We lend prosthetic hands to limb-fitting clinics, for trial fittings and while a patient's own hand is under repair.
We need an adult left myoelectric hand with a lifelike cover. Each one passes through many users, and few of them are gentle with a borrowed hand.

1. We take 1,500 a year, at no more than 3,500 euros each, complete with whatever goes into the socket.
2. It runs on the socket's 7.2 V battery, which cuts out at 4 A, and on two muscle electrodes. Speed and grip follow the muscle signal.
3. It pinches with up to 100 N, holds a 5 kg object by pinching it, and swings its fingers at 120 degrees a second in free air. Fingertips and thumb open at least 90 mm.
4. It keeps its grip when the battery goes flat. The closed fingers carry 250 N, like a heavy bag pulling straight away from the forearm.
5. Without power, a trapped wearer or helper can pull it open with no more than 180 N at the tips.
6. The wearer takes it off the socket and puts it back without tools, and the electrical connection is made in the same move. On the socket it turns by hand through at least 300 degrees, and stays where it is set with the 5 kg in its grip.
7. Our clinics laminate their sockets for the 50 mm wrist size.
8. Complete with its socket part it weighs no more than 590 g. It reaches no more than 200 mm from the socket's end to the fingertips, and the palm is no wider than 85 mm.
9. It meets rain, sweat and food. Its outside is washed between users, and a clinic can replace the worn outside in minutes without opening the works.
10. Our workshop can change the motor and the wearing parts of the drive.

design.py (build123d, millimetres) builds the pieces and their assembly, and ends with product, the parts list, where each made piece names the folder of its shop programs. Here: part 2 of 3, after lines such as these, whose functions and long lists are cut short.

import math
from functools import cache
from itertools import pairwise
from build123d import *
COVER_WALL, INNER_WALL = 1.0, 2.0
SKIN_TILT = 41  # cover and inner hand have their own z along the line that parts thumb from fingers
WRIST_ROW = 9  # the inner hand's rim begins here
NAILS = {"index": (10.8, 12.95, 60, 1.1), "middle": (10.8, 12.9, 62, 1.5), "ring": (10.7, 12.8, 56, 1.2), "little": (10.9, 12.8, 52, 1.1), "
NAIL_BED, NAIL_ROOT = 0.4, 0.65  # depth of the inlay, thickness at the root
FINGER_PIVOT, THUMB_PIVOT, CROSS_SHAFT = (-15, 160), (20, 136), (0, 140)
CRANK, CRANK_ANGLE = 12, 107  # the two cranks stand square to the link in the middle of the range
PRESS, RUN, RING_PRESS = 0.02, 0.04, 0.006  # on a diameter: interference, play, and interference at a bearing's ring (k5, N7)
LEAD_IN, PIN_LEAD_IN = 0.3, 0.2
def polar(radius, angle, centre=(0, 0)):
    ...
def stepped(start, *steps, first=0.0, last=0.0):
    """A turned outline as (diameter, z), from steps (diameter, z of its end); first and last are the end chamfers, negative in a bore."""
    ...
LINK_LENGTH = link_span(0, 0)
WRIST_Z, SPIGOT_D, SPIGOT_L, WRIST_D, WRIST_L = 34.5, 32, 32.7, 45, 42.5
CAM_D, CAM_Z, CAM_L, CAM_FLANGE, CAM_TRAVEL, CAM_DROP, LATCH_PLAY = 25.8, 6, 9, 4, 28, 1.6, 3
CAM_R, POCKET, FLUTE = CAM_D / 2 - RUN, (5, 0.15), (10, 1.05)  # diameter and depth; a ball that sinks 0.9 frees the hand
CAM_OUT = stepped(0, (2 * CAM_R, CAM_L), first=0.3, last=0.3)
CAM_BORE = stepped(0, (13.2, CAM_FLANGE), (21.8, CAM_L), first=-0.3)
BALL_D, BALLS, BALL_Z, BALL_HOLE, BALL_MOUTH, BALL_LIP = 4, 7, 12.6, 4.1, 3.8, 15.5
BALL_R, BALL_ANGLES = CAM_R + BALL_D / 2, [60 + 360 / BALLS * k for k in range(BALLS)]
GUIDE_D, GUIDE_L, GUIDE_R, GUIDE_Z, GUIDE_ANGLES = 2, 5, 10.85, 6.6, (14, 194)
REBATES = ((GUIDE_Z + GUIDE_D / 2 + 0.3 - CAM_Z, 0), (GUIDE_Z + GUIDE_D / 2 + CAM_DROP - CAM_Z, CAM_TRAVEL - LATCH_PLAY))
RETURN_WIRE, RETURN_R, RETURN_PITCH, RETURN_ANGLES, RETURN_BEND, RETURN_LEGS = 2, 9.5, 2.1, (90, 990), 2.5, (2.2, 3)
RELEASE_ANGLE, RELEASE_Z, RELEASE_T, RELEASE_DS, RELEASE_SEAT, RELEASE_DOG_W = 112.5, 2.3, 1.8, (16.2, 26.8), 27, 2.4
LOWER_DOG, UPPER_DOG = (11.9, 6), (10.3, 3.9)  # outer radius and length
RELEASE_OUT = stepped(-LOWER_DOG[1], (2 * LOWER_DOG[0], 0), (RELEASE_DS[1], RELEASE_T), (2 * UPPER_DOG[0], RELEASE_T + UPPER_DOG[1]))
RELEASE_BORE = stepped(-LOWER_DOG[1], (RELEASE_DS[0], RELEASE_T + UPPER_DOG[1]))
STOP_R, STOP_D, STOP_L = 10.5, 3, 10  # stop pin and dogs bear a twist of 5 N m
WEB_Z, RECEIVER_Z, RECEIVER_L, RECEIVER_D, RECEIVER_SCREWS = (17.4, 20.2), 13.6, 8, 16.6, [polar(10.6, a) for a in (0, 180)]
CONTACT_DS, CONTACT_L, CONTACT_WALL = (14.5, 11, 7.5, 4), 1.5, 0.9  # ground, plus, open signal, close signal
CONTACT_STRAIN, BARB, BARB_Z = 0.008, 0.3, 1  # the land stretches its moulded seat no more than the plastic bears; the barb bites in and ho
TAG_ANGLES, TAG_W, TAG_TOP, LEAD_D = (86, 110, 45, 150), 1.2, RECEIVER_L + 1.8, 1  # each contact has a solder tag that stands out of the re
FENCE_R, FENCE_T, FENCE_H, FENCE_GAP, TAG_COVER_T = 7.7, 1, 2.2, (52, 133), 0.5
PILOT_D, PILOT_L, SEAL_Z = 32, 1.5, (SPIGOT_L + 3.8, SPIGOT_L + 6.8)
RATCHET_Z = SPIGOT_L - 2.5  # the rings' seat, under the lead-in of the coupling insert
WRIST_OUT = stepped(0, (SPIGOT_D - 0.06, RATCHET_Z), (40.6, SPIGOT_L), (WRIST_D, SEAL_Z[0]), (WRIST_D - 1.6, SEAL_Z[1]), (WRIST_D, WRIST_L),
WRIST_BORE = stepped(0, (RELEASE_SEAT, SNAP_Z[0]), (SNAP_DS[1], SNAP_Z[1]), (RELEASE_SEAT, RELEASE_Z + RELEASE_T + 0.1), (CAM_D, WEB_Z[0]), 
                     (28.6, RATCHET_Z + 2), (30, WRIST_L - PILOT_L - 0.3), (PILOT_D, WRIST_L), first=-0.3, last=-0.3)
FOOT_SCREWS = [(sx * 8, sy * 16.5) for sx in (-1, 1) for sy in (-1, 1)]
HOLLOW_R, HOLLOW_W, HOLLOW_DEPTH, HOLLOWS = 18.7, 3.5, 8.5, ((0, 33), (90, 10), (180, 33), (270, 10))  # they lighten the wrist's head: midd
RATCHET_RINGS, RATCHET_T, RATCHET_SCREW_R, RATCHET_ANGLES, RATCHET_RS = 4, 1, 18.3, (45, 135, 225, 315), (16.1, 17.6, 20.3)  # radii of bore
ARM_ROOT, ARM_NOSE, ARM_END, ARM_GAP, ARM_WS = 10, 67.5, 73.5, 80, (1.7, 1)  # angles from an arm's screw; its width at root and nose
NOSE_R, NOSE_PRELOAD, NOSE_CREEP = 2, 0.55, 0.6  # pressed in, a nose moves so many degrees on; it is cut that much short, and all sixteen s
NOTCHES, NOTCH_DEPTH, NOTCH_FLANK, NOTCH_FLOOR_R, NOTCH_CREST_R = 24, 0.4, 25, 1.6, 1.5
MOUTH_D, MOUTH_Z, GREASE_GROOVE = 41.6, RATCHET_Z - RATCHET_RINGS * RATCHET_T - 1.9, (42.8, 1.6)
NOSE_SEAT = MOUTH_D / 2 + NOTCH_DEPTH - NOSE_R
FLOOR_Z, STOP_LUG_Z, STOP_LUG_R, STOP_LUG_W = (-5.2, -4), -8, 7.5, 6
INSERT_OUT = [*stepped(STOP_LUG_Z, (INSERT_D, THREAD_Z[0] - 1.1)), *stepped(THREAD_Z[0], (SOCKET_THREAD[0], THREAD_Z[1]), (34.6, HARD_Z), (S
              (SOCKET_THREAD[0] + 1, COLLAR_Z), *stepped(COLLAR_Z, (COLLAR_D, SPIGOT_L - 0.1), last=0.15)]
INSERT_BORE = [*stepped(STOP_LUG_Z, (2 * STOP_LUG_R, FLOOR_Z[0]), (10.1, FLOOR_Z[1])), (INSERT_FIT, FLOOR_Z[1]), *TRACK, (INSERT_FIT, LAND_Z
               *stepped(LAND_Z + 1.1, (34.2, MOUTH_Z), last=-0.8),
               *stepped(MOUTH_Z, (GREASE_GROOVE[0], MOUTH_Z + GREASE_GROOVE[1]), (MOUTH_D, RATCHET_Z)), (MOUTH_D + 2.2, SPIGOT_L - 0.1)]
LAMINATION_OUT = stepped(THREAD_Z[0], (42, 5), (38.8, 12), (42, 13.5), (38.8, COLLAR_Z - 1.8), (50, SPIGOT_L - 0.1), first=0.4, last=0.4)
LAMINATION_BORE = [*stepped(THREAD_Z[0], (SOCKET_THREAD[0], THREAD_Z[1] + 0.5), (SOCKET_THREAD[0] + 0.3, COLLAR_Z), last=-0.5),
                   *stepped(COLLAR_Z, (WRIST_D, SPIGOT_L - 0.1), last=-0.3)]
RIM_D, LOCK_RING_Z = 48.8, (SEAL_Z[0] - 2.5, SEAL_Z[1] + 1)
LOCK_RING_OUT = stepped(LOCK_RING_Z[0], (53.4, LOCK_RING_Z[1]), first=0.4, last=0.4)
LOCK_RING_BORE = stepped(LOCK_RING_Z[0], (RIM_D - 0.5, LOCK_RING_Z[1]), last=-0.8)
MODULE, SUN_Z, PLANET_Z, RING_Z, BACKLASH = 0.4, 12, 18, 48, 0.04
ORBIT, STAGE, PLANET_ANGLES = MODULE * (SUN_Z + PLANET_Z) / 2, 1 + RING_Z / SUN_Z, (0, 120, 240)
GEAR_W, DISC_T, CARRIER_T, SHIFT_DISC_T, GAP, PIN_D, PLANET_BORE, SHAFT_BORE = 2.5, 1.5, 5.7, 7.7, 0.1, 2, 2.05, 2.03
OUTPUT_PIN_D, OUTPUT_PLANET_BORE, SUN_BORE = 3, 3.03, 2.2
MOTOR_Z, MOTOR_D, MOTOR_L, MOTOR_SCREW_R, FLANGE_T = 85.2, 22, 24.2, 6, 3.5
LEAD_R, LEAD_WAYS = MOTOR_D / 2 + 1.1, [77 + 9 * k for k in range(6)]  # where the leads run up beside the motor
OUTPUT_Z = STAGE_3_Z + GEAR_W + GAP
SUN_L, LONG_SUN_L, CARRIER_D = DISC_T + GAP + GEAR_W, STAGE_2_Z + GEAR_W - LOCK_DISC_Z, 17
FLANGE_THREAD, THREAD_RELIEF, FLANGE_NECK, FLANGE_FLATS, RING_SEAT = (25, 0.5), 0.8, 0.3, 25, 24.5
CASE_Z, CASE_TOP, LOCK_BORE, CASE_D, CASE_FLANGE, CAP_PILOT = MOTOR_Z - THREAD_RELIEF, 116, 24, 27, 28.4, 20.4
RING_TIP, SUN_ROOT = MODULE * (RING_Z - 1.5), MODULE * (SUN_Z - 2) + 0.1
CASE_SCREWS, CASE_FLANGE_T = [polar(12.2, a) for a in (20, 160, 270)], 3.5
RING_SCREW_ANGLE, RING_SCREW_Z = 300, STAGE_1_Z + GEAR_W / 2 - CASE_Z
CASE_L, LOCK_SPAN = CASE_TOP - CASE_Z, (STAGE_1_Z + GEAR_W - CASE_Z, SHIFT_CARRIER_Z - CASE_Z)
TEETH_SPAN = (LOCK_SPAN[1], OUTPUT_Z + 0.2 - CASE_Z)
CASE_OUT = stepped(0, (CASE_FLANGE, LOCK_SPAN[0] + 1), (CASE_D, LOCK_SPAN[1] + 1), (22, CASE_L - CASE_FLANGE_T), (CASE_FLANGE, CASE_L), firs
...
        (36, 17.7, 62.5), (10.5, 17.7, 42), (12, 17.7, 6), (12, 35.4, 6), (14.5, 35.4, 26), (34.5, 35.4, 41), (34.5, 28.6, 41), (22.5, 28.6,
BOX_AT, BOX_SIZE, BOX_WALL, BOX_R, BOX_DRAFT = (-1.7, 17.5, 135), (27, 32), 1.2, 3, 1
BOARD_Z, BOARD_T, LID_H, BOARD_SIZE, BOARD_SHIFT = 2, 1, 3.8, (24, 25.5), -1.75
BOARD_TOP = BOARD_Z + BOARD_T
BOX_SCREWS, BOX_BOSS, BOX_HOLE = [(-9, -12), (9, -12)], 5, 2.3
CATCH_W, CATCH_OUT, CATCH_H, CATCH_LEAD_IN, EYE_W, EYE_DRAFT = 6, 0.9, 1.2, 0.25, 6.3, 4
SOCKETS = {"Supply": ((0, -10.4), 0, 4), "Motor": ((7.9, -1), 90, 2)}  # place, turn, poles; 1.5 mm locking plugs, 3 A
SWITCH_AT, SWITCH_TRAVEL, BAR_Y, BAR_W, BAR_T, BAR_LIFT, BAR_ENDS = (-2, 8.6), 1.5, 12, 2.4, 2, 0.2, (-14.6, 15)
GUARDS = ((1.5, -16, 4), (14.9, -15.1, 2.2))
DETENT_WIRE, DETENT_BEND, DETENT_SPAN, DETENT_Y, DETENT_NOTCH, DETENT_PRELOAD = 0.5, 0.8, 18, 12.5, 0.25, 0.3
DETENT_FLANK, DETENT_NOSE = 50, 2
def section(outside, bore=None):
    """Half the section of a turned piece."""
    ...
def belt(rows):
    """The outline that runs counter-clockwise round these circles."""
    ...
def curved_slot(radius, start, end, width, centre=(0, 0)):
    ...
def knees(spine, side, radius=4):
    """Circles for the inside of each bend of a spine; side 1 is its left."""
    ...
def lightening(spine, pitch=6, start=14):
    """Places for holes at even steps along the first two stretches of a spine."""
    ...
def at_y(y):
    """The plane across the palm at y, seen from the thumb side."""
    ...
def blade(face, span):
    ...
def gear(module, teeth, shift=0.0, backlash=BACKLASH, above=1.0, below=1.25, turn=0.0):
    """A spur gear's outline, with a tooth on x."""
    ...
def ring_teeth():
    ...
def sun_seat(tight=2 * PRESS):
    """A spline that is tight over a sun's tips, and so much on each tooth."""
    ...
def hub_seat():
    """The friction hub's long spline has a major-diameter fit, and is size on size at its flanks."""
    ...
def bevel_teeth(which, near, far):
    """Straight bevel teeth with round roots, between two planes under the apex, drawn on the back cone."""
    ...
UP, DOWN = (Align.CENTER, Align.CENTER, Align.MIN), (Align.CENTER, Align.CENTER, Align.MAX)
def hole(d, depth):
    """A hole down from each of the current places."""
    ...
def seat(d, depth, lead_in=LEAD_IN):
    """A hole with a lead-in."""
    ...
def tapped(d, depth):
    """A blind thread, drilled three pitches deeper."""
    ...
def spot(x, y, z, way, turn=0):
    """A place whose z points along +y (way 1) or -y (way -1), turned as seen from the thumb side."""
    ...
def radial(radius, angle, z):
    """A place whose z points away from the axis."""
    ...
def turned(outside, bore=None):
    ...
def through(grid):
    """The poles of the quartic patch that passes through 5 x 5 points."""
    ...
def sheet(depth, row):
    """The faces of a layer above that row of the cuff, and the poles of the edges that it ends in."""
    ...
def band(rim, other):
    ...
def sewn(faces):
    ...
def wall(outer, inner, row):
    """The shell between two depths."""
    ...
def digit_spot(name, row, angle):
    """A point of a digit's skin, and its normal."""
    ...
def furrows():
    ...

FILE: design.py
@cache
def nail_bed(name):
    """A nail's plane, and in it 5 x 5 points of its bed, each with the rise that one millimetre of thickness takes."""
    root, edge, half, _ = NAILS[name]

    def spot(u, v):
        row, angle = (root + edge) / 2 + (edge - root) / 2 * v * math.sqrt(1 - 0.42 * u * u), half * u * math.sqrt(1 - 0.42 * v * v)
        p, normal = digit_spot(name, row, angle)
        return p - normal * NAIL_BED, normal

    centre, up = spot(0, 0)
    plane = Plane(centre, x_dir=(0, 1, 0), z_dir=(up.X, 0, up.Z))
    steps = (-1, -0.5, 0, 0.5, 1)
    return plane, [[(plane.to_local_coords(p), 1 / n.dot(up)) for p, n in (spot(u, v) for v in steps)] for u in steps]


def nail_face(name, root, edge):
    """The poles of a face above the nail's bed, by so much at the root and at the free edge."""
    return through([[(p.X, p.Y, p.Z + rise * (root + (edge - root) * (v / 4) ** 3)) for v, (p, rise) in enumerate(line)] for line in nail_bed(name)[1]])


def borders(poles):
    return [poles[0], poles[-1], [line[0] for line in poles], [line[-1] for line in poles]]


def slab(*faces):
    """The solid from the first of these faces, through the rims of the others, to the last."""
    sides = [face for a, b in pairwise(faces) for face in band(borders(a), borders(b))]
    return sewn([Face.make_bezier_surface(faces[0]), *sides, Face.make_bezier_surface(faces[-1])])


def nail(name):
    with BuildPart() as part:
        add(slab(nail_face(name, 0, 0), nail_face(name, NAIL_ROOT, NAILS[name][3])))
    return part.part


def nail_inlays():
    return [nail_bed(name)[0] * slab(nail_face(name, 0, 0), nail_face(name, 2, 2)) for name in NAILS]


SKIN_PLACE = Rot(0, SKIN_TILT, 0)


def make_cover():
    with BuildPart() as part:
        add(SKIN_PLACE.inverse() * wall(0, COVER_WALL, 1))
        add([SKIN_PLACE.inverse() * inlay for inlay in (*nail_inlays(), *furrows())], mode=Mode.SUBTRACT)
    return part.part


def make_index_nail():
    return nail("index")


def make_middle_nail():
    return nail("middle")


def make_ring_nail():
    return nail("ring")


def make_little_nail():
    return nail("little")


def make_thumb_nail():
    return nail("thumb")


def rim_rings():
    """The rim of the inner hand as (diameter, z), outside and inside, from the wrist row down; its bead lies in the wrist's groove."""
    low, top = WRIST_Z + LOCK_RING_Z[0] - 0.5, WRIST_Z + LOCK_RING_Z[1]
    (a, b), bead = (WRIST_Z + z for z in SEAL_Z), WRIST_D - 1.5
    return ([(RIM_D + 2, top + 3), (RIM_D, top + 0.6), (RIM_D, low + 0.8), (RIM_D - 1, low)],
            [(WRIST_D + 1.5, top + 3.5), (WRIST_D, top + 1), (WRIST_D, b - 0.1), (bead, b - 0.4), (bead, a + 0.4), (WRIST_D, a + 0.1), (WRIST_D, low)])


def rim_faces(edge, rings):
    """Bands from a layer's lower edge through these rings, and the edge that they end in."""
    faces, radius = [], math.hypot(*edge[0][0][:2])
    rows = [edge, *([[(x * d / 2 / radius, y * d / 2 / radius, z) for x, y, _ in poles] for poles in edge] for d, z in rings)]
    for a, b in pairwise(rows):
        faces += band(a, b)
    return faces, rows[-1]


def inner_hand_sides():
    sides = []
    for depth, rings in zip((COVER_WALL, COVER_WALL + INNER_WALL), rim_rings()):
        faces, edge = sheet(depth, WRIST_ROW)
        rim, edge = rim_faces(edge, rings)
        sides.append(([*faces, *rim], edge))
    return sides


def make_inner_hand():
    (outside, rim), (inside, lip) = inner_hand_sides()
    with BuildPart() as part:
        add(SKIN_PLACE.inverse() * sewn([*outside, *inside, *band(rim, lip)]))
    return part.part


def make_lock_ring():
    return turned(LOCK_RING_OUT, LOCK_RING_BORE)


def pad(d, wide, length, spine, thick):
    """A cap for the tip of that spine, along z, with z = 0 at the tip's centre."""
    with BuildPart() as part:
        with BuildSketch(Plane.XY.offset(-length)):
            SlotOverall(wide, d, rotation=90) if wide > d else Circle(d / 2)
        extrude(amount=length + d / 2 - 0.5)
        fillet(part.edges().group_by(Axis.Z)[-1], d / 2 - 0.5)
        chamfer(part.edges().group_by(Axis.Z)[0], 0.8)
        tongue = belt([(0, -math.dist(spine[-2][:2], spine[-1][:2]), spine[-2][2] - PAD_STRETCH), (0, 0, spine[-1][2] - PAD_STRETCH)])
        add(blade(tongue, (-thick / 2 + PAD_STRETCH, thick / 2 - PAD_STRETCH)), mode=Mode.SUBTRACT)
    return part.part


def make_finger_pad():
    return pad(*FINGER_PAD, INDEX_SPINE, FINGER_T)


def make_thumb_pad():
    return pad(*THUMB_PAD, THUMB_SPINE, BLADE_T)


def bent_wire(corners, d, radius):
    with BuildPart() as part:
        with BuildLine() as path:
            FilletPolyline(*corners, radius=radius)
        with BuildSketch(Plane(corners[0], z_dir=Vector(corners[1]) - corners[0])):
            Circle(d / 2)
        sweep(path=path.wire())
    return part.part


def make_wire_former():
    return bent_wire(WIRE, WIRE_D, WIRE_BEND)


# ---- Frame and digits ----
BOX_TAPS = [(BOX_AT[0] - u, BOX_AT[2] + v) for u, v in BOX_SCREWS]
TAP_DEPTH = {"box": 3.3, "keeper": CHEEKS[0][1] - BOSS_Y, "foot": 5.5, "ratchet": 5.5}


def stop_slot():
    return curved_slot(CRANK, STOP_SLOT_START, STOP_SLOT_END, STOP_SLOT_W, FINGER_PIVOT)


def make_chassis():
    (near, _), (_, far), deck = *CHEEKS, FOOT_Z + FOOT_T
    with BuildPart() as part:
        with Locations((0, 0, FOOT_Z)):
            Cylinder(FOOT_D / 2, FOOT_T, align=UP)
            Cylinder(PILOT_D / 2 - 0.03, PILOT_L, align=DOWN)
        with BuildSketch(at_y(0)):  # portal: two legs and the head plate
            with Locations((0, deck)):
                Rectangle(2 * PORTAL_X, HEAD_Z[1] - deck, align=(Align.CENTER, Align.MIN))
                Rectangle(2 * (PORTAL_X + PORTAL_R), PORTAL_R, align=(Align.CENTER, Align.MIN))
                RectangleRounded(2 * (PORTAL_X - LEG_T), HEAD_Z[0] - deck, PORTAL_R, align=(Align.CENTER, Align.MIN), mode=Mode.SUBTRACT)
            with Locations((0, deck + PORTAL_R)), GridLocations(2 * (PORTAL_X + PORTAL_R), 0, 2, 1):
                Circle(PORTAL_R, mode=Mode.SUBTRACT)
        extrude(amount=PORTAL_Y, both=True)
        with Locations((0, 0, WRIST_Z)):
            Cylinder(FOOT_D / 2, HEAD_Z[1] - WRIST_Z, align=UP, mode=Mode.INTERSECT)
        with Locations(*[radial(PORTAL_X, 0, z) for z in LEG_WINDOW_ZS]):
            hole(LEG_WINDOW_D, 2 * PORTAL_X)
        cheeks = [belt([heel, *CHEEK]) for heel in CHEEK_HEELS]
        add([blade(outline, span) for outline, span in zip(cheeks, CHEEKS)])
        add(blade(cheeks[0], (near, -PORTAL_Y)).split(Plane.XY.offset(HEAD_Z[1]), Keep.BOTTOM))
        add(blade(belt(BOSS), (BOSS_Y, near)))
        for d, top in ((FOOT_BORE, HEAD_Z[0]), (CAP_BOSS, CASE_TOP + CAP_L + 0.3), PINION_ROOM):  # the drive's seat
            with Locations((0, 0, top)):
                hole(d, top - WRIST_Z)
        with Locations(Location((0, 0, HEAD_Z[0]), (180, 0, 0))):
            seat(CAP_BOSS, LEAD_IN)
        with Locations(*[(x, y, HEAD_Z[1]) for x, y in CASE_SCREWS]):
            hole(2.2, HEAD_Z[1] - HEAD_Z[0])
        with Locations(*[(x, y, FOOT_Z + FOOT_T) for x, y in FOOT_SCREWS]):
            hole(3.2, FOOT_T)
        with Locations(*[(x, y, HEAD_Z[1]) for x, y in FOOT_SCREWS if y < 0]):
            hole(KEY_HOLE, HEAD_Z[1] - HEAD_Z[0])
        add(blade(stop_slot(), CHEEKS[0]), mode=Mode.SUBTRACT)
        with Locations(at_y(near)):
            with Locations(FINGER_PIVOT, THUMB_PIVOT):
                hole(BUSH_D, far - near)
            with Locations(*CHEEK_WINDOWS):
                hole(WINDOW_D, far - near)
        with Locations(at_y(BOSS_Y)):
            with Locations(*KEEPER_SCREWS):
                hole(2.5, TAP_DEPTH["keeper"])
            with Locations(CROSS_SHAFT):
                seat(BEARINGS["606"][1] - RING_PRESS, BEARINGS["606"][2])
                hole(SHOULDER_D, CHEEKS[0][1] - BOSS_Y)
        with Locations(spot(CROSS_SHAFT[0], far, CROSS_SHAFT[1], 1)):
            seat(NEEDLE_BEARING[1] - PRESS, NEEDLE_BEARING[2])  # R6, as a drawn cup wants in light metal
        with Locations(*[spot(x, PORTAL_Y, z, 1) for x, z in BOX_TAPS]):
            tapped(2, TAP_DEPTH["box"])
    return part.part


def finger_outline(spine):
    return belt([spine[0], *knees(spine, -1), *spine[:0:-1]])


FINGER_LIGHTENING = (lightening(INDEX_SPINE), lightening(MIDDLE_SPINE)[1:])
WIRE_GROOVES = ((WIRE_ROOT, WIRE_D), (polar(1 - WIRE_BEND, WIRE_ANGLE, WIRE_HOOK), FINGER_T))  # where each begins, and its depth; both end at the hook


def wire_groove(start):
    return belt([(*p, WIRE_D / 2 + 0.05) for p in (start, WIRE_HOOK)])


def make_finger_group():
    core, side = [(0, 0, LUG_R), (*SECTOR_DOWEL, 3.3), (*SECTOR_SCREW, 4), (*BRIDGE, BRIDGE_R - 0.5)], MIDDLE_Y + FINGER_T
    with BuildPart() as part:
        for spine, y in ((INDEX_SPINE, INDEX_Y), (MIDDLE_SPINE, MIDDLE_Y)):
            add(blade(finger_outline(spine), (y, y + FINGER_T)))
        add(blade(finger_outline(INDEX_SPINE), (INDEX_Y, MIDDLE_Y)).split(Plane.XY.offset(BRIDGE_TOP), Keep.BOTTOM))
        add(blade(belt(core), (LINK_Y[0], HUB_Y[1])))
        add(blade(belt([core[0], (*FINGER_CRANK, CRANK_BOSS), core[1]]), (LINK_Y[1], HUB_Y[1])))
        for places, y in zip(FINGER_LIGHTENING, (INDEX_Y, MIDDLE_Y)):
            with Locations(at_y(y)), Locations(*places):
                hole(FINGER_HOLES, FINGER_T)
        for d, place, y in ((PIVOT_D, (0, 0), LINK_Y[0]), (DOWEL_D, SECTOR_DOWEL, LINK_Y[0]), (LINK_PIN_D, FINGER_CRANK, LINK_Y[1])):
            with Locations(at_y(y)), Locations(place):
                seat(d - PRESS, HUB_Y[1] - y)
        with Locations(at_y(LINK_Y[0])), Locations(SECTOR_SCREW):
            hole(3, HUB_Y[1] - LINK_Y[0])
        for start, depth in WIRE_GROOVES:
            add(blade(wire_groove(start), (side - depth, side)), mode=Mode.SUBTRACT)
        with Locations(at_y(MIDDLE_Y)), Locations(WIRE_SCREW):
            hole(2.5, FINGER_T)
    return part.part


THUMB_LIGHTENING = lightening(THUMB_SPINE, 7, 13)


def make_thumb():
    hub, crank = THUMB_SPINE[0], (*THUMB_CRANK, CRANK_BOSS)
    with BuildPart() as part:
        outline = belt([*THUMB_SPINE, *knees(THUMB_SPINE, 1)[::-1], (4.5, 18.5, -4), crank])
        add(blade(outline, (HUB_Y[0], HUB_Y[0] + BLADE_T)))
        add(blade(belt([hub, crank]), HUB_Y))
        with Locations((0, LINK_Y[0], FORK_FLOOR)):
            Box(4 * CRANK, LINK_Y[1] - LINK_Y[0], 2 * CRANK, align=(Align.CENTER, Align.MIN, Align.MIN), mode=Mode.SUBTRACT)
        with Locations(at_y(HUB_Y[0])):
            seat(PIVOT_D - PRESS, HUB_Y[1] - HUB_Y[0])
            with Locations(*THUMB_LIGHTENING):
                hole(THUMB_HOLES, BLADE_T)
        with Locations(spot(THUMB_CRANK[0], HUB_Y[1], THUMB_CRANK[1], 1)):
            seat(LINK_PIN_D - PRESS, HUB_Y[1] - HUB_Y[0])
    return part.part


def make_link():
    with BuildPart() as part:
        with BuildSketch() as sketch:
            with Locations((0, 0), (LINK_LENGTH, 0)):
                Circle(LINK_EYE)
            Rectangle(LINK_LENGTH, LINK_W, align=(Align.MIN, Align.CENTER))
            fillet([v for v in sketch.vertices() if abs(abs(v.Y) - LINK_W / 2) < 0.01], 3)
        extrude(amount=LINK_T)
        with Locations((0, 0, LINK_T), (LINK_LENGTH, 0, LINK_T)):
            seat(LINK_BORE, LINK_T)
    return part.part


SECTOR_HOLES = [polar(math.hypot(*p), math.degrees(math.atan2(p[1], p[0])) - MESH_ANGLE) for p in (FINGER_CRANK, SECTOR_DOWEL, SECTOR_SCREW)]


def sector_blank():
    """The sector before hobbing; x points at the pinion."""
    tip, inner = (OUT_MODULE * (OUT_Z[1] / 2 + OUT_SHIFT[1] + depth) for depth in (1, -3.2))
    first, last = ((k + way / 2) * 360 / OUT_Z[1] for k, way in zip(SECTOR_TEETH, (-1, 1)))
    with BuildPart() as part:
        with BuildSketch():
            with BuildLine():
                ThreePointArc(polar(tip, first), polar(tip, 0), polar(tip, last))
                Polyline(polar(tip, last), (0, 0), polar(tip, first))
            make_face()
            rim = [(*polar(inner - 2, angle), 2.2) for angle in (first + 8, last - 8)]
            add(belt([(0, 0, LUG_R + 0.5), (*SECTOR_HOLES[0], CRANK_BOSS), *rim, (*SECTOR_HOLES[1], 4), (*SECTOR_HOLES[2], 4.5)]))
            with Locations(SECTOR_WINDOW):
                Circle(SECTOR_WINDOW_D / 2, mode=Mode.SUBTRACT)
        extrude(amount=SECTOR_T)
        with Locations(Location((*SECTOR_HOLES[1], 0), (180, 0, 0))):
            seat(DOWEL_D, SECTOR_T)
        with Locations((0, 0, SECTOR_T)):
            seat(PIVOT_D + SECTOR_PLAY, SECTOR_T)
            with Locations(SECTOR_HOLES[0]):
                seat(LINK_PIN_D + SECTOR_PLAY, SECTOR_T)
            with Locations(SECTOR_HOLES[2]):
                CounterSinkHole(1.6, 3.45, SECTOR_T, 90)
    return part.part


def make_sector():
    with BuildPart() as part:
        add(sector_blank())
        extrude(gear(OUT_MODULE, OUT_Z[1], OUT_SHIFT[1], OUT_BACKLASH, above=1.05), SECTOR_T, dir=(0, 0, 1), mode=Mode.INTERSECT)
    return part.part


def make_bush():
    return turned(BUSH_OUT, BUSH_BORE)


def make_link_bush():
    return turned(LINK_BUSH_OUT, LINK_BUSH_BORE)


def make_pivot_pin():
    return turned(PIVOT_OUT)


# ---- Cross shaft ----
def make_pinion_shaft():
    with BuildPart() as part:
        revolve(section(SHAFT_OUT), Axis.Z)
        with BuildSketch(Plane.XY.offset(SHAFT_TEETH[0])):
            Circle(SHAFT_TIP)
            add(gear(OUT_MODULE, OUT_Z[0], OUT_SHIFT[0], OUT_BACKLASH, above=1.05), mode=Mode.SUBTRACT)
        extrude(amount=OUT_FACE, mode=Mode.SUBTRACT)
        with BuildSketch(Plane.XY.offset(SHAFT_HEX[0])):
            Circle(SHAFT_TIP)
            RegularPolygon(CLUTCH_HEX / 2, 6, major_radius=False, mode=Mode.SUBTRACT)
        extrude(amount=SHAFT_HEX[1] - SHAFT_HEX[0], mode=Mode.SUBTRACT)
    return part.part


def with_hexagon(outside, bore, flats):
    with BuildPart() as part:
        revolve(section(outside), Axis.Z)
        with BuildSketch():
            RegularPolygon(flats / 2, 6, major_radius=False)
        extrude(amount=bore[-1][1], mode=Mode.SUBTRACT)
    return part.part


def make_clutch_hub():
    return with_hexagon(CLUTCH_OUT, CLUTCH_BORE, CLUTCH_HEX + RUN)


def make_pressure_plate():
    """Its cone sits in the bevel wheel's rim, and its boss centres the disc springs."""
    return with_hexagon(PLATE_OUT, PLATE_BORE, PLATE_HEX)


def make_spring_seat():
    return turned(SEAT_OUT, SEAT_BORE)


def make_clutch_lining():
    return turned(LINING_OUT, LINING_BORE)


def bevel_wheel(stock=0.0):
    """Stock: what is left on the diameters of bore and cone."""
    (toe, heel), (web, floor), bore = WHEEL_R, WHEEL_WEB, WHEEL_BORE - stock
    with BuildPart() as part:
        add(bevel_teeth(1, 2, 6))
        with Locations((0, 0, -5.6)):
            Cylinder(heel + 1, WHEEL_BACK - 5.6, align=DOWN)
        outside = [(2 * heel + 0.2, -WHEEL_BACK), (2 * heel, -3), (2 * heel - 2, -2.2)]
        inside = [(CONE_D - stock, -WHEEL_BACK), (cone_d(floor) - stock, -floor), (bore, -floor), (bore, -web), (2 * toe - 0.6, -web), (2 * toe + 0.4, -2.2)]
        revolve(section(outside, inside), Axis.Z, mode=Mode.INTERSECT)
    return part.part


def make_bevel_wheel():
    return bevel_wheel()

PINION_JOURNALS = stepped(CASE_TOP + CAP_SEAT - CROSS_SHAFT[1], *[(BEARINGS[name][0] + RING_PRESS, CASE_TOP + end - CROSS_SHAFT[1]) for name, end in (("695", CAP_STEP), ("606", CAP_L))])
PINION_END = OUTPUT_Z - CROSS_SHAFT[1]


def bevel_pinion(journals):
    with BuildPart() as part:
        add(bevel_teeth(0, PINION_TOE, PINION_HEEL))
        revolve(section([*journals, (7.8, journals[-1][1]), (8, -PINION_HEEL)]), Axis.Z)
        with BuildSketch(Plane.XY.offset(PINION_END)):
            RegularPolygon((OUTPUT_HEX + PRESS) / 2, 6, major_radius=False)
        extrude(amount=OUTPUT_L)
    return part.part


def make_bevel_pinion():
    with BuildPart() as part:
        add(bevel_pinion(PINION_JOURNALS))
        with Locations((0, 0, PINION_END + CENTRE_HOLE)):
            hole(PLANET_BORE, CENTRE_HOLE)
    return part.part


# ---- Transmission ----
def make_gear_case():
    with BuildPart() as part:
        revolve(section(CASE_OUT, [(d - 0.2 * (d == RING_TIP), z) for d, z in CASE_BORE]), Axis.Z)
        extrude(Pos(0, 0, TEETH_SPAN[0]) * ring_teeth(), TEETH_SPAN[1] - TEETH_SPAN[0], dir=(0, 0, 1), mode=Mode.SUBTRACT)
        with Locations(*[(x, y, CASE_L) for x, y in CASE_SCREWS]):
            hole(2, CASE_FLANGE_T)
        with Locations(radial(CASE_FLANGE / 2, RING_SCREW_ANGLE, RING_SCREW_Z)):
            hole(2, 3)
    return part.part


def make_bearing_cap():
    with BuildPart() as part:
        revolve(section(CAP_OUT, CAP_BORE), Axis.Z)
        with Locations(*[(x, y, CAP_T) for x, y in CASE_SCREWS]):
            hole(2.2, CAP_T)
    return part.part


def make_motor_flange():
    with BuildPart() as part:
        revolve(section(FLANGE_OUT, FLANGE_BORE), Axis.Z)
        with GridLocations(0, FLANGE_FLATS + 2, 1, 2):  # flats for a spanner
            Box(CASE_D, 2, -FLANGE_OUT[0][1], align=DOWN, mode=Mode.SUBTRACT)
        with Locations((0, 0, FLANGE_T)), PolarLocations(MOTOR_SCREW_R, 3):
            CounterSinkHole(1.1, 2.35, FLANGE_T, 90)
    return part.part


def make_centre_pin():
    return turned(stepped(0, (PIN_D, CENTRE_PIN_L)))


def broached(outside, teeth):
    with BuildPart() as part:
        revolve(section(outside), Axis.Z)
        extrude(teeth, outside[-1][1], dir=(0, 0, 1), mode=Mode.SUBTRACT)
    return part.part


def make_friction_hub():
    return broached(HUB_OUT, hub_seat())


def make_input_ring():
    return broached(INPUT_RING_OUT, ring_teeth())


def spur(teeth, width, bore):
    with BuildPart() as part:
        extrude(gear(MODULE, teeth), width, dir=(0, 0, 1))
        Hole(bore / 2)
    return part.part


def make_motor_pinion():
    return spur(SUN_Z, GEAR_W, SHAFT_BORE)


def make_sun():
    return spur(SUN_Z, SUN_L, SUN_BORE)


def make_long_sun():
    return spur(SUN_Z, LONG_SUN_L, PLANET_BORE)


def make_planet():
    return spur(PLANET_Z, GEAR_W, PLANET_BORE)


def make_output_planet():
    return spur(PLANET_Z, GEAR_W, OUTPUT_PLANET_BORE)


def tang_window(half, turn, inner, outer):
    """A window between two radii. Its walls lie flat on tangs whose outer sides stand so far off the middle, once these have turned so far."""
    with BuildSketch() as sketch:
        Circle(outer)
        Circle(inner, mode=Mode.SUBTRACT)
        Polygon(*[polar(along, way * turn, polar(half, way * (turn + 90))) for way in (-1, 1) for along in (2 * outer, 1)[::way]], align=None, mode=Mode.INTERSECT)
        fillet(sketch.vertices(), 1.1)
    return sketch.face()


def driver_notch():
    return tang_window(DOG_W / 2 + SHIFT_COILS[0], 2 * TANG_PLAY, NOTCH_FOOT, LEDGE_D / 2 + 3)


def slip_window():
    return Rot(0, 0, 180) * tang_window(TANG_BEND + SLIP_WIRE / 2, SLIP_OVERLAP / 2 + SLIP_PLAY, DRUM_D / 2, SLIP_WINDOW_R)


def driver(outside, bore):
    """A spool whose notch takes both tangs of a wrap spring, and so winds it free of the bore."""
    with BuildPart() as part:
        revolve(section(outside, bore), Axis.Z)
        extrude(driver_notch(), outside[-1][1], dir=(0, 0, 1), mode=Mode.SUBTRACT)
    return part.part


def beside_dog(width):
    """What is cut away from a turned lip, to leave one dog of that width on x."""
    with BuildSketch() as sketch:
        Circle(WRIST_D)
        Rectangle(WRIST_D / 2, width, align=(Align.MIN, Align.CENTER), mode=Mode.SUBTRACT)
    return sketch.face()


def dogged(outside, bore, teeth):
    """A disc with one dog under it, which stands between the tangs of a wrap spring, and so spreads it into the bore."""
    with BuildPart() as part:
        revolve(section(outside, [*bore[:2], (1, 0), (1, bore[-1][1])]), Axis.Z)
        extrude(beside_dog(DOG_W), outside[0][1], dir=(0, 0, 1), mode=Mode.SUBTRACT)
        extrude(teeth, bore[-1][1], dir=(0, 0, 1), mode=Mode.SUBTRACT)
    return part.part


def with_pin_holes(disc, thick, d=PIN_D):
    with BuildPart() as part:
        add(disc)
        with Locations(*[Location((*polar(ORBIT, a), 0), (180, 0, 0)) for a in PLANET_ANGLES]):
            seat(d - PRESS, thick, PIN_LEAD_IN)
    return part.part


def make_carrier():
    """It carries the first stage's planets, and drives the back lock."""
    return with_pin_holes(driver(CARRIER_OUT, CARRIER_BORE), CARRIER_FLOOR)


def lock_seat():
    return Rot(0, 0, 2 * TANG_PLAY) * sun_seat()


def make_lock_disc():
    return dogged(LOCK_DISC_OUT, LOCK_DISC_BORE, lock_seat())


def make_shift_disc():
    with BuildPart() as part:
        add(driver(SHIFT_DISC_OUT, SHIFT_DISC_BORE))
        extrude(Pos(0, 0, SHIFT_FLOOR) * slip_window(), SHIFT_DISC_T, dir=(0, 0, 1), mode=Mode.SUBTRACT)
    return part.part


def make_shift_ring():
    return dogged(SHIFT_RING_OUT, SHIFT_RING_BORE, ring_teeth())


def make_shift_carrier():
    return with_pin_holes(broached(SHIFT_CARRIER_OUT, sun_seat()), DISC_T)


def make_output_carrier():
    return with_pin_holes(with_hexagon(OUTPUT_OUT, OUTPUT_BORE, OUTPUT_HEX), DISC_T, OUTPUT_PIN_D)


def winding(wire, coils):
    """A wrap spring's radius and pitch, the angle between the dog's middle and the place where a tang on its flank meets the coil, and the angle that the coil runs through."""
    radius = (LOCK_BORE - wire) / 2
    start = math.degrees(math.asin(((DOG_W + wire) / 2 + TANG_BEND) / (radius - TANG_BEND)))
    return radius, wire + 0.02, start, 360 * coils - 2 * (start + TANG_PLAY)


def tang(wire, coils, way):
    """The lower (way 1) or upper tang, which lies flat on the dog's flank once its play is taken up: its tip, the start of its bend, and where it meets the coil."""
    radius, pitch, start, angle = winding(wire, coils)
    (x, y), z = polar(radius - TANG_BEND, start), wire / 2 + pitch * angle / 360 * (way < 0)
    return [Vector(u, way * v, z).rotate(Axis.Z, way * TANG_PLAY) for u, v in ((x - TANG_L, y - TANG_BEND), (x, y - TANG_BEND), polar(radius, start))]


def slip_tang(way):
    """The same three points of the slip spring, whose tangs point outward."""
    z, root = SLIP_WIRE / 2 + SLIP_PITCH * SLIP_ANGLE / 360 * (way < 0), SLIP_R + TANG_BEND
    return [Vector(u, -way * v, z).rotate(Axis.Z, 180 - way * SLIP_OVERLAP / 2) for u, v in ((root + SLIP_TANG_L, TANG_BEND), (root, TANG_BEND), (SLIP_R, 0))]


def tanged_coil(wire, outside, tangs):
    with BuildPart() as part:
        add(open_ring(outside - 2 * wire, outside, tangs[1][0].Z + wire / 2, GAP))
        for tip, root, coil in tangs:
            with BuildLine() as path:
                Line(tip, root)
                TangentArc(root, coil, tangent=root - tip)
            with BuildSketch(Plane(tip, z_dir=root - tip)):
                Circle(wire / 2 - 0.01)
            sweep(path=path.wire())
    return part.part


def wrap_spring(wire, coils):
    return tanged_coil(wire, LOCK_BORE, [tang(wire, coils, way) for way in (1, -1)])


def make_slip_spring():
    return tanged_coil(SLIP_WIRE, DRUM_D + 2 * SLIP_WIRE, [slip_tang(way) for way in (1, -1)])


def make_lock_spring():
    return wrap_spring(*LOCK_COILS)


def make_wrap_spring():
    return wrap_spring(*SHIFT_COILS)


# ---- Wrist ----
def leg_way(way, reach=0):
    """The way for the return spring's lower (way -1) or upper leg, which presses on its far end; reach opens it toward the axis."""
    angle, r = RETURN_ANGLES[way > 0], RETURN_WIRE / 2 + 0.02
    corners = [(0, 0.9), (0, RETURN_BEND), (reach, RETURN_BEND), (reach, 0.9)][:4 if reach else 2]
    return belt([(*polar(along, angle + 90 * way, polar(RETURN_R - inward, angle)), r) for inward, along in corners[::way]])


def hollows():
    return [curved_slot(HOLLOW_R, middle - half, middle + half, HOLLOW_W) for middle, half in HOLLOWS]


def make_wrist_body():
    # Each ball's hole is drilled from the far side, and keeps a lip that the ball can't pass
    ball_hole = turned([(BALL_HOLE, -SPIGOT_D / 2), (BALL_HOLE, BALL_LIP), (BALL_MOUTH, BALL_LIP + 0.09), (BALL_MOUTH, SPIGOT_D / 2)])
    with BuildPart() as part:
        revolve(section(WRIST_OUT, WRIST_BORE), Axis.Z)
        for a in BALL_ANGLES:
            add(radial(0, a, BALL_Z) * ball_hole, mode=Mode.SUBTRACT)
        with Locations(*[radial(SPIGOT_D / 2, a, GUIDE_Z) for a in GUIDE_ANGLES]):
            hole(GUIDE_D - PRESS, 4)
        extrude(Pos(0, 0, WEB_Z[0]) * leg_way(1, 3), WEB_Z[1] - WEB_Z[0], dir=(0, 0, 1), mode=Mode.SUBTRACT)
        with Locations(*[(x, y, WEB_Z[1]) for x, y in RECEIVER_SCREWS]):
            hole(2, WEB_Z[1] - WEB_Z[0])
        with Locations(*[(x, y, WRIST_L) for x, y in FOOT_SCREWS]):
            tapped(3, TAP_DEPTH["foot"])
        with Locations(*[Location((*polar(RATCHET_SCREW_R, a), RATCHET_Z), (180, 0, 0)) for a in RATCHET_ANGLES]):
            tapped(2, TAP_DEPTH["ratchet"])
        for hollow in hollows():
            extrude(Pos(0, 0, WRIST_L) * hollow, HOLLOW_DEPTH, dir=(0, 0, -1), mode=Mode.SUBTRACT)
    return part.part


def rebate(guide, start):
    """What a guide pin sweeps under the cam ring, from that turn to the end of the travel."""
    corners = ((GUIDE_R, start), (GUIDE_R, CAM_TRAVEL), (CAM_R + 2, CAM_TRAVEL), (CAM_R + 2, start))
    return belt([(*polar(r, guide - turn), GUIDE_D / 2 + 0.02) for r, turn in corners])


def dog_slot():
    """The slot in the cam ring's flange, in which the release ring's upper dog slides."""
    with BuildSketch() as sketch:
        with Locations(Location(polar(UPPER_DOG[0] + 0.9, RELEASE_ANGLE), RELEASE_ANGLE)):
            RectangleRounded(7, RELEASE_DOG_W + GAP, 1.05, align=(Align.MAX, Align.CENTER))
    return sketch.face()


def make_cam_ring():
    with BuildPart() as part:
        revolve(section(CAM_OUT, CAM_BORE), Axis.Z)
        with BuildSketch():
            for (d, depth), turn in ((POCKET, 0), (FLUTE, CAM_TRAVEL)):
                with Locations(*[polar(CAM_R - depth + d / 2, a - turn) for a in BALL_ANGLES]):
                    Circle(d / 2)
        extrude(amount=CAM_L, mode=Mode.SUBTRACT)
        for depth, start in REBATES:
            for guide in GUIDE_ANGLES:
                extrude(rebate(guide, start), depth, dir=(0, 0, 1), mode=Mode.SUBTRACT)
        for slot in (leg_way(-1), dog_slot()):
            extrude(slot, CAM_FLANGE, dir=(0, 0, 1), mode=Mode.SUBTRACT)
    return part.part


def make_release_ring():
    with BuildPart() as part:
        revolve(section(RELEASE_OUT, RELEASE_BORE), Axis.Z)
        for z, length in ((0, -LOWER_DOG[1]), (RELEASE_T, UPPER_DOG[1])):
            extrude(Pos(0, 0, z) * beside_dog(RELEASE_DOG_W), length, dir=(0, 0, 1), mode=Mode.SUBTRACT)
    return part.part


def return_path():
    """The return spring's coil, and at each end the bend and the leg that turn from it along the axis."""
    first, last = RETURN_ANGLES
    coil = Rot(0, 0, first) * Edge.make_helix(RETURN_PITCH, RETURN_PITCH * (last - first) / 360, RETURN_R)
    ends = []
    for at, way, length in zip((0, 1), (-1, 1), RETURN_LEGS):
        heading, axis = (coil % at) * way, Vector(0, 0, way)
        knee = coil @ at + (heading + axis) * RETURN_BEND * math.tan(math.radians(heading.get_angle(axis) / 2))
        ends.append([Edge.make_tangent_arc(coil @ at, heading, knee), Edge.make_line(knee, knee + axis * length)])
    return coil, ends


def make_return_spring():
    coil, ends = return_path()
    with BuildPart() as part:
        for path in (coil, *map(Wire, ends)):
            with BuildSketch(Plane(path @ 0, z_dir=path % 0)):
                Circle(RETURN_WIRE / 2)
            sweep(path=path, is_frenet=path is coil)
    return part.part


def arm_slit():
    """The slit that frees a tapered spring arm, with the gap at the arm's end; the arm's screw lies on x."""
    _, hub, outer = RATCHET_RS
    taper = (ARM_WS[0] - ARM_WS[1]) / (ARM_NOSE - ARM_ROOT)
    with BuildSketch() as sketch:
        with BuildLine():
            arm = ThreePointArc(*[polar(outer - ARM_WS[0] + taper * (a - ARM_ROOT), a) for a in (ARM_ROOT, (ARM_ROOT + ARM_END) / 2, ARM_END)])
            gap = Polyline(arm @ 1, polar(outer + 1, ARM_END), polar(outer + 1, ARM_GAP), polar(hub, ARM_GAP))
            rim = RadiusArc(gap @ 1, polar(hub, ARM_ROOT), hub)
            TangentArc(rim @ 1, arm @ 0, tangent=rim % 1)
        make_face()
    return sketch.face()


def make_ratchet_ring():
    bore, _, outer = RATCHET_RS
    with BuildPart() as part:
        with BuildSketch():
            Circle(outer)
            with Locations(*[polar(NOSE_SEAT + NOSE_PRELOAD, a + ARM_NOSE - NOSE_CREEP) for a in RATCHET_ANGLES]):
                Circle(NOSE_R)
            add([Rot(0, 0, a) * arm_slit() for a in RATCHET_ANGLES], mode=Mode.SUBTRACT)
            Circle(bore, mode=Mode.SUBTRACT)
            with Locations(*[polar(RATCHET_SCREW_R, a) for a in RATCHET_ANGLES]):
                Circle(1.1, mode=Mode.SUBTRACT)
        extrude(amount=RATCHET_T)
    return part.part


def make_receiver():
    ears = WEB_Z[1] - RECEIVER_Z
    with BuildPart() as part:
        revolve(section([(RECEIVER_D - 0.2, 0), (RECEIVER_D, ears), (RECEIVER_D + 0.05, RECEIVER_L)]), Axis.Z)
        extrude(Pos(0, 0, ears) * belt([(*p, 2.3) for p in RECEIVER_SCREWS]), RECEIVER_L - ears, dir=(0, 0, 1))
        with Locations(*[(x, y, RECEIVER_L) for x, y in RECEIVER_SCREWS]):
            hole(2.2, RECEIVER_L - ears)
        for k, (d, a) in enumerate(zip(CONTACT_DS, TAG_ANGLES)):
            Cylinder(d / 2, CONTACT_L * (k + 1), align=UP, mode=Mode.SUBTRACT)
            with Locations(Location((*polar(d / 2 - 0.65, a), RECEIVER_L), (0, 0, a))):  # the tag's slot
                Box(1.15, TAG_W + 0.3, RECEIVER_L - CONTACT_L * (k + 1), align=DOWN, mode=Mode.SUBTRACT)
        with BuildSketch(Plane.XY.offset(RECEIVER_L)):  # cored out, but for the side of the tags
            SlotArc(Edge.make_circle(5.9, start_angle=140, end_angle=50), 2.2)
        extrude(amount=2 * CONTACT_L + 1.2 - RECEIVER_L, taper=1, mode=Mode.SUBTRACT)
        with BuildSketch(Plane.XY.offset(RECEIVER_L)):
            add(curved_slot(FENCE_R, *FENCE_GAP[::-1], FENCE_T))
        extrude(amount=FENCE_H, taper=1)
    return part.part


def make_tag_cover():
    return turned(stepped(0, (2 * FENCE_R + FENCE_T, TAG_COVER_T)))


def contact_section(k):
    """A contact as it is turned: the barbed ring, and the tube of which its tag is left."""
    d, land, top = CONTACT_DS[k], round(CONTACT_DS[k] * (1 + CONTACT_STRAIN), 2), TAG_TOP - k * CONTACT_L
    return [*stepped(0, (land, BARB_Z)), (land + BARB, BARB_Z), *stepped(CONTACT_L, (d - 0.3, top))], stepped(0, (d - 2 * CONTACT_WALL, top))


def contact(k):
    with BuildPart() as part:
        revolve(section(*contact_section(k)), Axis.Z)
        with BuildSketch(Plane.XY.offset(CONTACT_L)):
            Circle(RECEIVER_D)
            Rectangle(RECEIVER_D, TAG_W, align=(Align.MIN, Align.CENTER), mode=Mode.SUBTRACT)
        extrude(amount=TAG_TOP, mode=Mode.SUBTRACT)
    return part.part


def make_ground_contact():
    return contact(0)


def make_plus_contact():
    return contact(1)


def make_open_contact():
    return contact(2)


def make_close_contact():
    return contact(3)


def notched_mouth():
    """The outline that the ratchet's noses run on, with a notch on x: flat flanks, a round floor and round crests."""
    apex, reach = NOSE_SEAT + NOSE_R / math.cos(math.radians(NOTCH_FLANK)), 2.2
    with BuildSketch() as sketch:
        Circle(MOUTH_D / 2)
        with PolarLocations(apex, NOTCHES):
            Polygon((0, 0), polar(reach, 90 + NOTCH_FLANK), polar(reach, -90 - NOTCH_FLANK), align=None)
        fillet([v for v in sketch.vertices() if math.hypot(v.X, v.Y) < apex - 0.1], NOTCH_CREST_R)
        fillet([v for v in sketch.vertices() if math.hypot(v.X, v.Y) > apex - 0.01], NOTCH_FLOOR_R)
    return sketch.face()


def make_coupling_insert():
    """The stop pin lies on x."""
    with BuildPart() as part:
        revolve(section(INSERT_OUT, INSERT_BORE), Axis.Z)
        extrude(Pos(0, 0, SPIGOT_L) * notched_mouth(), SPIGOT_L - MOUTH_Z, dir=(0, 0, -1), mode=Mode.SUBTRACT)
        extrude(Pos(0, 0, STOP_LUG_Z) * beside_dog(STOP_LUG_W), FLOOR_Z[0] - STOP_LUG_Z, dir=(0, 0, 1), mode=Mode.SUBTRACT)
        with Locations(Location((STOP_R, 0, STOP_LUG_Z), (180, 0, 0))):
            seat(STOP_D - PRESS, FLOOR_Z[1] - STOP_LUG_Z, PIN_LEAD_IN)
    return part.part


def make_lead_grommet():
    """Squeezed between motor and chassis, it grips the six leads."""
    with BuildPart() as part:
        with BuildSketch():
            Circle(FOOT_BORE / 2 + 0.4)
            Circle(MOTOR_D / 2 - 0.3, mode=Mode.SUBTRACT)
            with Locations(*[Location((*polar(LEAD_R - 1, a), 0), (0, 0, a)) for a in LEAD_WAYS]):
                SlotCenterToCenter(2, LEAD_D, mode=Mode.SUBTRACT)
        extrude(amount=FOOT_T)
    return part.part


def make_lamination_ring():
    return turned(LAMINATION_OUT, LAMINATION_BORE)


# ---- Controller ----
def tray(height, way):
    """An open box with its rim at z = 0 and its floor toward way."""
    with BuildPart() as part:
        for inset, depth, mode in ((0, height, Mode.ADD), (BOX_WALL, height - BOX_WALL, Mode.SUBTRACT)):
            with BuildSketch():
                RectangleRounded(BOX_SIZE[0] - 2 * inset, BOX_SIZE[1] - 2 * inset, BOX_R - inset)
            extrude(amount=way * depth, taper=BOX_DRAFT, mode=mode)
        fillet([edge for edge in part.edges() if abs(edge.center().Z - way * (height - BOX_WALL)) < 0.01], 0.4)
    return part.part


def make_controller_base():
    post = BOX_AT[1] - PORTAL_Y
    with BuildPart() as part:
        add(Pos(0, 0, BOARD_TOP) * tray(BOARD_TOP, -1))
        with Locations(*[(u, v, -post) for u, v in BOX_SCREWS]):
            Cone(BOX_BOSS / 2 - 0.1, BOX_BOSS / 2, post, align=UP)
        with Locations(*[(u, v, BOX_WALL) for u, v in BOX_SCREWS], *[(u, SWITCH_AT[1] - 2, BOX_WALL) for u, _ in BOX_SCREWS]):
            Cylinder(BOX_BOSS / 2 - 0.4, BOARD_Z - BOX_WALL, align=UP)
        with Locations(*[(u, v, -post) for u, v in BOX_SCREWS]):
            Cone(BOX_HOLE / 2, BOX_HOLE / 2 + 0.1, post + BOARD_Z, align=UP, mode=Mode.SUBTRACT)
        with Locations((0, DETENT_Y, BOX_WALL)):  # the detent spring stands in this rib's slot, under the switch bar
            Box(DETENT_SPAN + 2.4, 2.7, BOARD_TOP - BOX_WALL, align=UP)
            Box(DETENT_SPAN + 0.4, DETENT_WIRE + 0.2, BOARD_TOP - BOX_WALL, align=UP, mode=Mode.SUBTRACT)
        with BuildSketch(Plane.XY.offset(BOARD_TOP)):  # catch
            with Locations((0, BOX_SIZE[1] / 2)):
                Rectangle(CATCH_W, 2 * CATCH_OUT)
        extrude(amount=-CATCH_H, taper=BOX_DRAFT)
        chamfer(part.edges().filter_by(Axis.X).sort_by(Axis.Y)[-2], CATCH_LEAD_IN)
    return part.part


def socket_place(name):
    (u, v), turn, _ = SOCKETS[name]
    return Location((u, v, BOARD_TOP), (0, 0, turn))


def plug_width(poles):
    return 1.5 * poles + 1.5


def eye_window():
    with BuildPart() as part:
        with BuildSketch():
            with Locations((0, BOX_SIZE[1] / 2)):
                Rectangle(EYE_W, 2 * BOX_WALL, align=(Align.CENTER, Align.MIN))
        extrude(amount=-CATCH_H, taper=EYE_DRAFT)
    return part.part


def make_controller_lid():
    eye = BOX_SIZE[1] / 2 + GAP + BOX_WALL
    with BuildPart() as part:
        add(tray(LID_H, 1))
        with Locations(*BOX_SCREWS):
            Cone(BOX_BOSS / 2 - 0.45, BOX_BOSS / 2 - 0.35, LID_H - BOX_WALL, align=UP)
            Cone(BOX_HOLE / 2 + 0.08, BOX_HOLE / 2, LID_H, align=UP, mode=Mode.SUBTRACT)
        with BuildSketch():  # the eye hangs from two ribs
            with Locations((0, eye)), GridLocations(EYE_W + BOX_WALL, 0, 2, 1):
                Rectangle(BOX_WALL, 1.5 * BOX_WALL, align=(Align.CENTER, Align.MAX))
        extrude(amount=LID_H - BOX_WALL, taper=BOX_DRAFT)
        with BuildSketch():
            with Locations((0, eye)):
                Rectangle(EYE_W + 2 * BOX_WALL, BOX_WALL, align=(Align.CENTER, Align.MAX))
        extrude(amount=-CATCH_H - BOX_WALL, taper=BOX_DRAFT)
        add(eye_window(), mode=Mode.SUBTRACT)
        for (y, tip, head), root in zip(GUARDS, (BOX_WALL / 2, BOX_R - 0.4)):
            with BuildSketch():
                with Locations((tip, y)):
                    Rectangle(root - BOX_SIZE[0] / 2 - tip, BOX_WALL, align=(Align.MIN, Align.CENTER))
                    RectangleRounded(BOX_WALL, head, 0.4, align=(Align.MIN, Align.CENTER))
            extrude(amount=LID_H - 0.5, taper=BOX_DRAFT)
        with Locations((0, BAR_Y)):
            Box(2 * BOX_SIZE[0], BAR_W + 0.3, BAR_T + BAR_LIFT, align=UP, mode=Mode.SUBTRACT)
        for name, (_, _, poles) in SOCKETS.items():
            with Locations(Pos(0, 0, -BOARD_TOP) * socket_place(name) * Pos(0, -6)):
                Box(plug_width(poles) + 0.6, 6, 2.4, align=UP, mode=Mode.SUBTRACT)
    return part.part


def make_switch_bar():
    inner = BOX_SIZE[0] / 2 - BOX_WALL
    with BuildPart() as part:
        with BuildSketch():
            with Locations((BAR_ENDS[0], 0)):
                RectangleRounded(BAR_ENDS[1] - BAR_ENDS[0], BAR_W, 0.5, align=(Align.MIN, Align.CENTER))
            with Locations((-inner + 0.05, -BAR_W / 2), (inner - SWITCH_TRAVEL - 2.05, -BAR_W / 2)):  # stop lugs
                Rectangle(2, 1.4, align=(Align.MIN, Align.MAX))
            with Locations((SWITCH_AT[0] - SWITCH_TRAVEL / 2, -BAR_W / 2)):  # takes the switch's knob, with play: the lugs stop the bar
                Rectangle(1.6, 2.2, mode=Mode.SUBTRACT)
        extrude(amount=BAR_T)
        nose = DETENT_BEND + DETENT_WIRE / 2
        with Locations(*[(x, 0, DETENT_NOTCH - nose) for x in (0, -SWITCH_TRAVEL)]):
            Cylinder(nose, BAR_W, rotation=(90, 0, 0), mode=Mode.SUBTRACT)
    return part.part


def detent_corners():
    """A bow with a nose in its middle; z = 0 is the floor of its slot."""
    crown = BOARD_TOP - BOX_WALL + BAR_LIFT + DETENT_NOTCH + DETENT_PRELOAD - DETENT_WIRE / 2
    apex = crown + DETENT_BEND * (1 / math.cos(math.radians(DETENT_FLANK)) - 1)
    half = [polar(DETENT_NOSE, -DETENT_FLANK, (0, apex)), (DETENT_SPAN / 2, DETENT_WIRE / 2)]
    return [*[(-x, 0, z) for x, z in half[::-1]], (0, 0, apex), *[(x, 0, z) for x, z in half]]


def make_detent_spring():
    return bent_wire(detent_corners(), DETENT_WIRE, DETENT_BEND)


def make_board():
    with BuildPart() as part:
        with BuildSketch():
            with Locations((0, BOARD_SHIFT)):
                RectangleRounded(*BOARD_SIZE, BOX_R - BOX_WALL)
            with Locations(*BOX_SCREWS):
                Circle(1.1, mode=Mode.SUBTRACT)
        extrude(amount=BOARD_T)
    return part.part


# ---- Bought parts ----
def screw(d, length, head, high, key, sunk=False):
    with BuildPart() as part:
        shank = [(d - 0.4, -length), (d, -length + 0.2)]
        revolve(section([*shank, (d, (d - head) / 2), (head, 0)] if sunk else [*shank, (d, 0), (head, 0), (head, high - 0.2), (head - 0.4, high)]), Axis.Z)
        with BuildSketch(Plane.XY.offset(high)):
            RegularPolygon(key / 2, 6, major_radius=False)
        extrude(amount=-0.4 * d, mode=Mode.SUBTRACT)
    return part.part


def set_screw(d, length):
    with BuildPart() as part:
        revolve(section(stepped(-length, (d, 0), first=0.25)), Axis.Z)
        with BuildSketch():
            RegularPolygon(d / 4, 6, major_radius=False)
        extrude(amount=-0.4 * d, mode=Mode.SUBTRACT)
    return part.part


def nut(d, flats, high):
    with BuildPart() as part:
        with BuildSketch():
            RegularPolygon(flats / 2, 6, major_radius=False)
            Circle(d / 2, mode=Mode.SUBTRACT)
        extrude(amount=high)
    return part.part


def washer(bore, outside, thick):
    return turned(stepped(0, (outside, thick)), stepped(0, (bore, thick)))


def open_ring(bore, outside, thick, gap):
    with BuildPart() as part:
        add(washer(bore, outside, thick))
        Box(outside, gap, thick, align=(Align.MIN, Align.CENTER, Align.MIN), mode=Mode.SUBTRACT)
    return part.part


def dowel(d, length):
    return turned(stepped(0, (d, length), first=0.2, last=0.2))


def bearing(name):
    bore, outside, wide, ring = BEARINGS[name]
    return washer(bore, ring, wide), turned(stepped(0, (outside, wide)), stepped(0, (outside - 2, 0.3), (ring + 0.1, wide - 0.3), (outside - 2, wide)))


def needle_bearing():
    bore, outside, wide = NEEDLE_BEARING
    cage = turned(stepped(0.65, (outside - 1.05, wide - 0.65)), stepped(0.65, (bore, wide - 0.65)))
    return cage, turned(stepped(0, (outside, wide), first=0.3, last=0.3), stepped(0, (bore + 0.6, 0.6), (outside - 1, wide - 0.6), (bore + 0.6, wide)))


MOTOR_TAGS = [polar(7, a) for a in (160, 340)]


def make_motor():
    with BuildPart() as part:
        revolve(section(stepped(-MOTOR_L, (MOTOR_D, 0), (7, 1), first=0.5)), Axis.Z)
        revolve(section(stepped(-MOTOR_L + 2, (2.05, -19), (17, -4), (2.05, 1))), Axis.Z, mode=Mode.SUBTRACT)
        with PolarLocations(MOTOR_SCREW_R, 3):
            hole(2, 3.5)
        with Locations(*[(x, y, -MOTOR_L) for x, y in MOTOR_TAGS]):
            Cylinder(0.5, 1.5, align=DOWN)
    return part.part


def make_motor_rotor():
    return turned(stepped(-MOTOR_L + 2.1, (2, -18.9), (16.4, -4.1), (2, FLANGE_T + GEAR_W), last=0.2))


WIPER_R = 0.4  # each step of the plug has a sprung contact dome
WIPERS = [Pos(*polar(d / 2 - CONTACT_WALL - WIPER_R + 0.01, 90 * k), RECEIVER_Z + CONTACT_L * (k + 0.45)) for k, d in enumerate(CONTACT_DS)]

def make_coaxial_plug():
    rings = [(d - 2 * CONTACT_WALL - 0.3, RECEIVER_Z + CONTACT_L * (k + 1) - 0.2) for k, d in enumerate(CONTACT_DS)]
    with BuildPart() as part:
        revolve(section(stepped(FLOOR_Z[0] - 5, (10, FLOOR_Z[1]), (15.5, CAM_Z), *rings, first=0.4, last=0.2)), Axis.Z)
        with Locations(*WIPERS):
            Sphere(WIPER_R, mode=Mode.SUBTRACT)
    return part.part


def connector(poles):
    """A locking socket for the board, and its keyed plug, which goes in from -y."""
    wide = plug_width(poles)
    with BuildPart() as plug:
        with Locations((0, -2, 0.3)):
            Box(wide, 7, 1.4, align=UP)
        with Locations((wide / 2 - 1, -0.9, 1.7)):
            Box(0.8, 4.8, 0.3, align=UP)
    with BuildPart() as socket:
        with Locations((0, -0.25)):
            Box(wide + 2.2, 6.1, 2, align=UP)
        add(plug.part, mode=Mode.SUBTRACT)
    return socket.part, plug.part


def slide_switch():
    with BuildPart() as knob:
        with Locations((-SWITCH_TRAVEL / 2, 1.9, 0.3)):
            Box(1.3, 2.6, 0.8, align=UP)
    with BuildPart() as case:
        with Locations((0, 0.3)):
            Box(6.7, 2.6, 1.4, align=UP)
        with Locations((0, 1.1, 0.27)):
            Box(1.3 + SWITCH_TRAVEL, 1.06, 0.86, align=UP, mode=Mode.SUBTRACT)
    return case.part, knob.part


if __name__ == "__main__":
    def up(z, turn=0, x=0, y=0):
        return Location((x, y, z), (0, 0, turn))

    def orbit(z):
        return [up(z, a + 180 / PLANET_Z, *polar(ORBIT, a)) for a in PLANET_ANGLES]

    def across(y, turn=0, way=1):
        return spot(CROSS_SHAFT[0], y, CROSS_SHAFT[1], way, turn)

    def tip_place(pivot, spine, y):
        (x0, z0, _), (x1, z1, _) = spine[-2:]
        return Plane((pivot[0] + x1, y, pivot[1] + z1), x_dir=(z1 - z0, 0, x0 - x1), z_dir=(x1 - x0, 0, z1 - z0)).location

    def xyz(place, y):
        return [place[0], y, place[1]]

    pivots, wrist, flip = (FINGER_PIVOT, THUMB_PIVOT), up(WRIST_Z), Rot(180, 0, 0)
    finger_pin, thumb_pin, sector_dowel, sector_screw = ((p[0] + q[0], p[1] + q[1]) for p, q in (
        (FINGER_PIVOT, FINGER_CRANK), (THUMB_PIVOT, THUMB_CRANK), (FINGER_PIVOT, SECTOR_DOWEL), (FINGER_PIVOT, SECTOR_SCREW)))
    fingers, link_y = Pos(*xyz(FINGER_PIVOT, 0)), (LINK_Y[0] + LINK_Y[1]) / 2
    link_turn, shaft_turn = math.degrees(math.atan2(thumb_pin[1] - finger_pin[1], thumb_pin[0] - finger_pin[0])), MESH_ANGLE + 180 / OUT_Z[0]
    finger_tips = [tip_place(FINGER_PIVOT, spine, y + FINGER_T / 2) for spine, y in ((INDEX_SPINE, INDEX_Y), (MIDDLE_SPINE, MIDDLE_Y))]
    thumb_tip = tip_place(THUMB_PIVOT, THUMB_SPINE, HUB_Y[0] + BLADE_T / 2)
    box, insert = spot(*BOX_AT, 1, 180), up(WRIST_Z, RELEASE_ANGLE + 180)
    on_board = box * Pos(0, 0, BOARD_TOP)

    planet, output_planet, bush, pivot_pin = make_planet(), make_output_planet(), make_bush(), make_pivot_pin()
    finger_pad, link_bush, ratchet_ring = make_finger_pad(), make_link_bush(), make_ratchet_ring()
    output_inner, output_outer = bearing("695")
    pinion_inner, pinion_outer = bearing("606")
    near_inner, near_outer = bearing("606")
    far_inner, far_outer = needle_bearing()
    supply_socket, supply_plug = connector(SOCKETS["Supply"][2])
    motor_socket, motor_plug = connector(SOCKETS["Motor"][2])
    (switch, switch_knob), wiper = slide_switch(), Sphere(WIPER_R)
    planet_pin, output_pin, guide_pin = dowel(PIN_D, 4), dowel(OUTPUT_PIN_D, 4), dowel(GUIDE_D, GUIDE_L)
    ball, clip, spring_l = Sphere(BALL_D / 2), open_ring(4, 9, 0.7, 3.3), SPRING_T + SPRING_CONE
    disc_spring = turned(stepped(0, (SPRING_DS[1], SPRING_T)), stepped(SPRING_CONE, (SPRING_DS[0], spring_l)))
    motor_screw, case_screw, foot_screw = screw(2, 6, 4.5, 0, 1.3, True), screw(2, 14, 3.8, 2, 1.5), screw(3, 8, 5.5, 3, 2.5)
    ratchet_screw, keeper_screw, box_screw = screw(2, 8, 4, 1.6, 1.3), screw(2.5, 5, 4.7, 1.4, 1.5), screw(2, 14, 4, 1.6, 1.3)
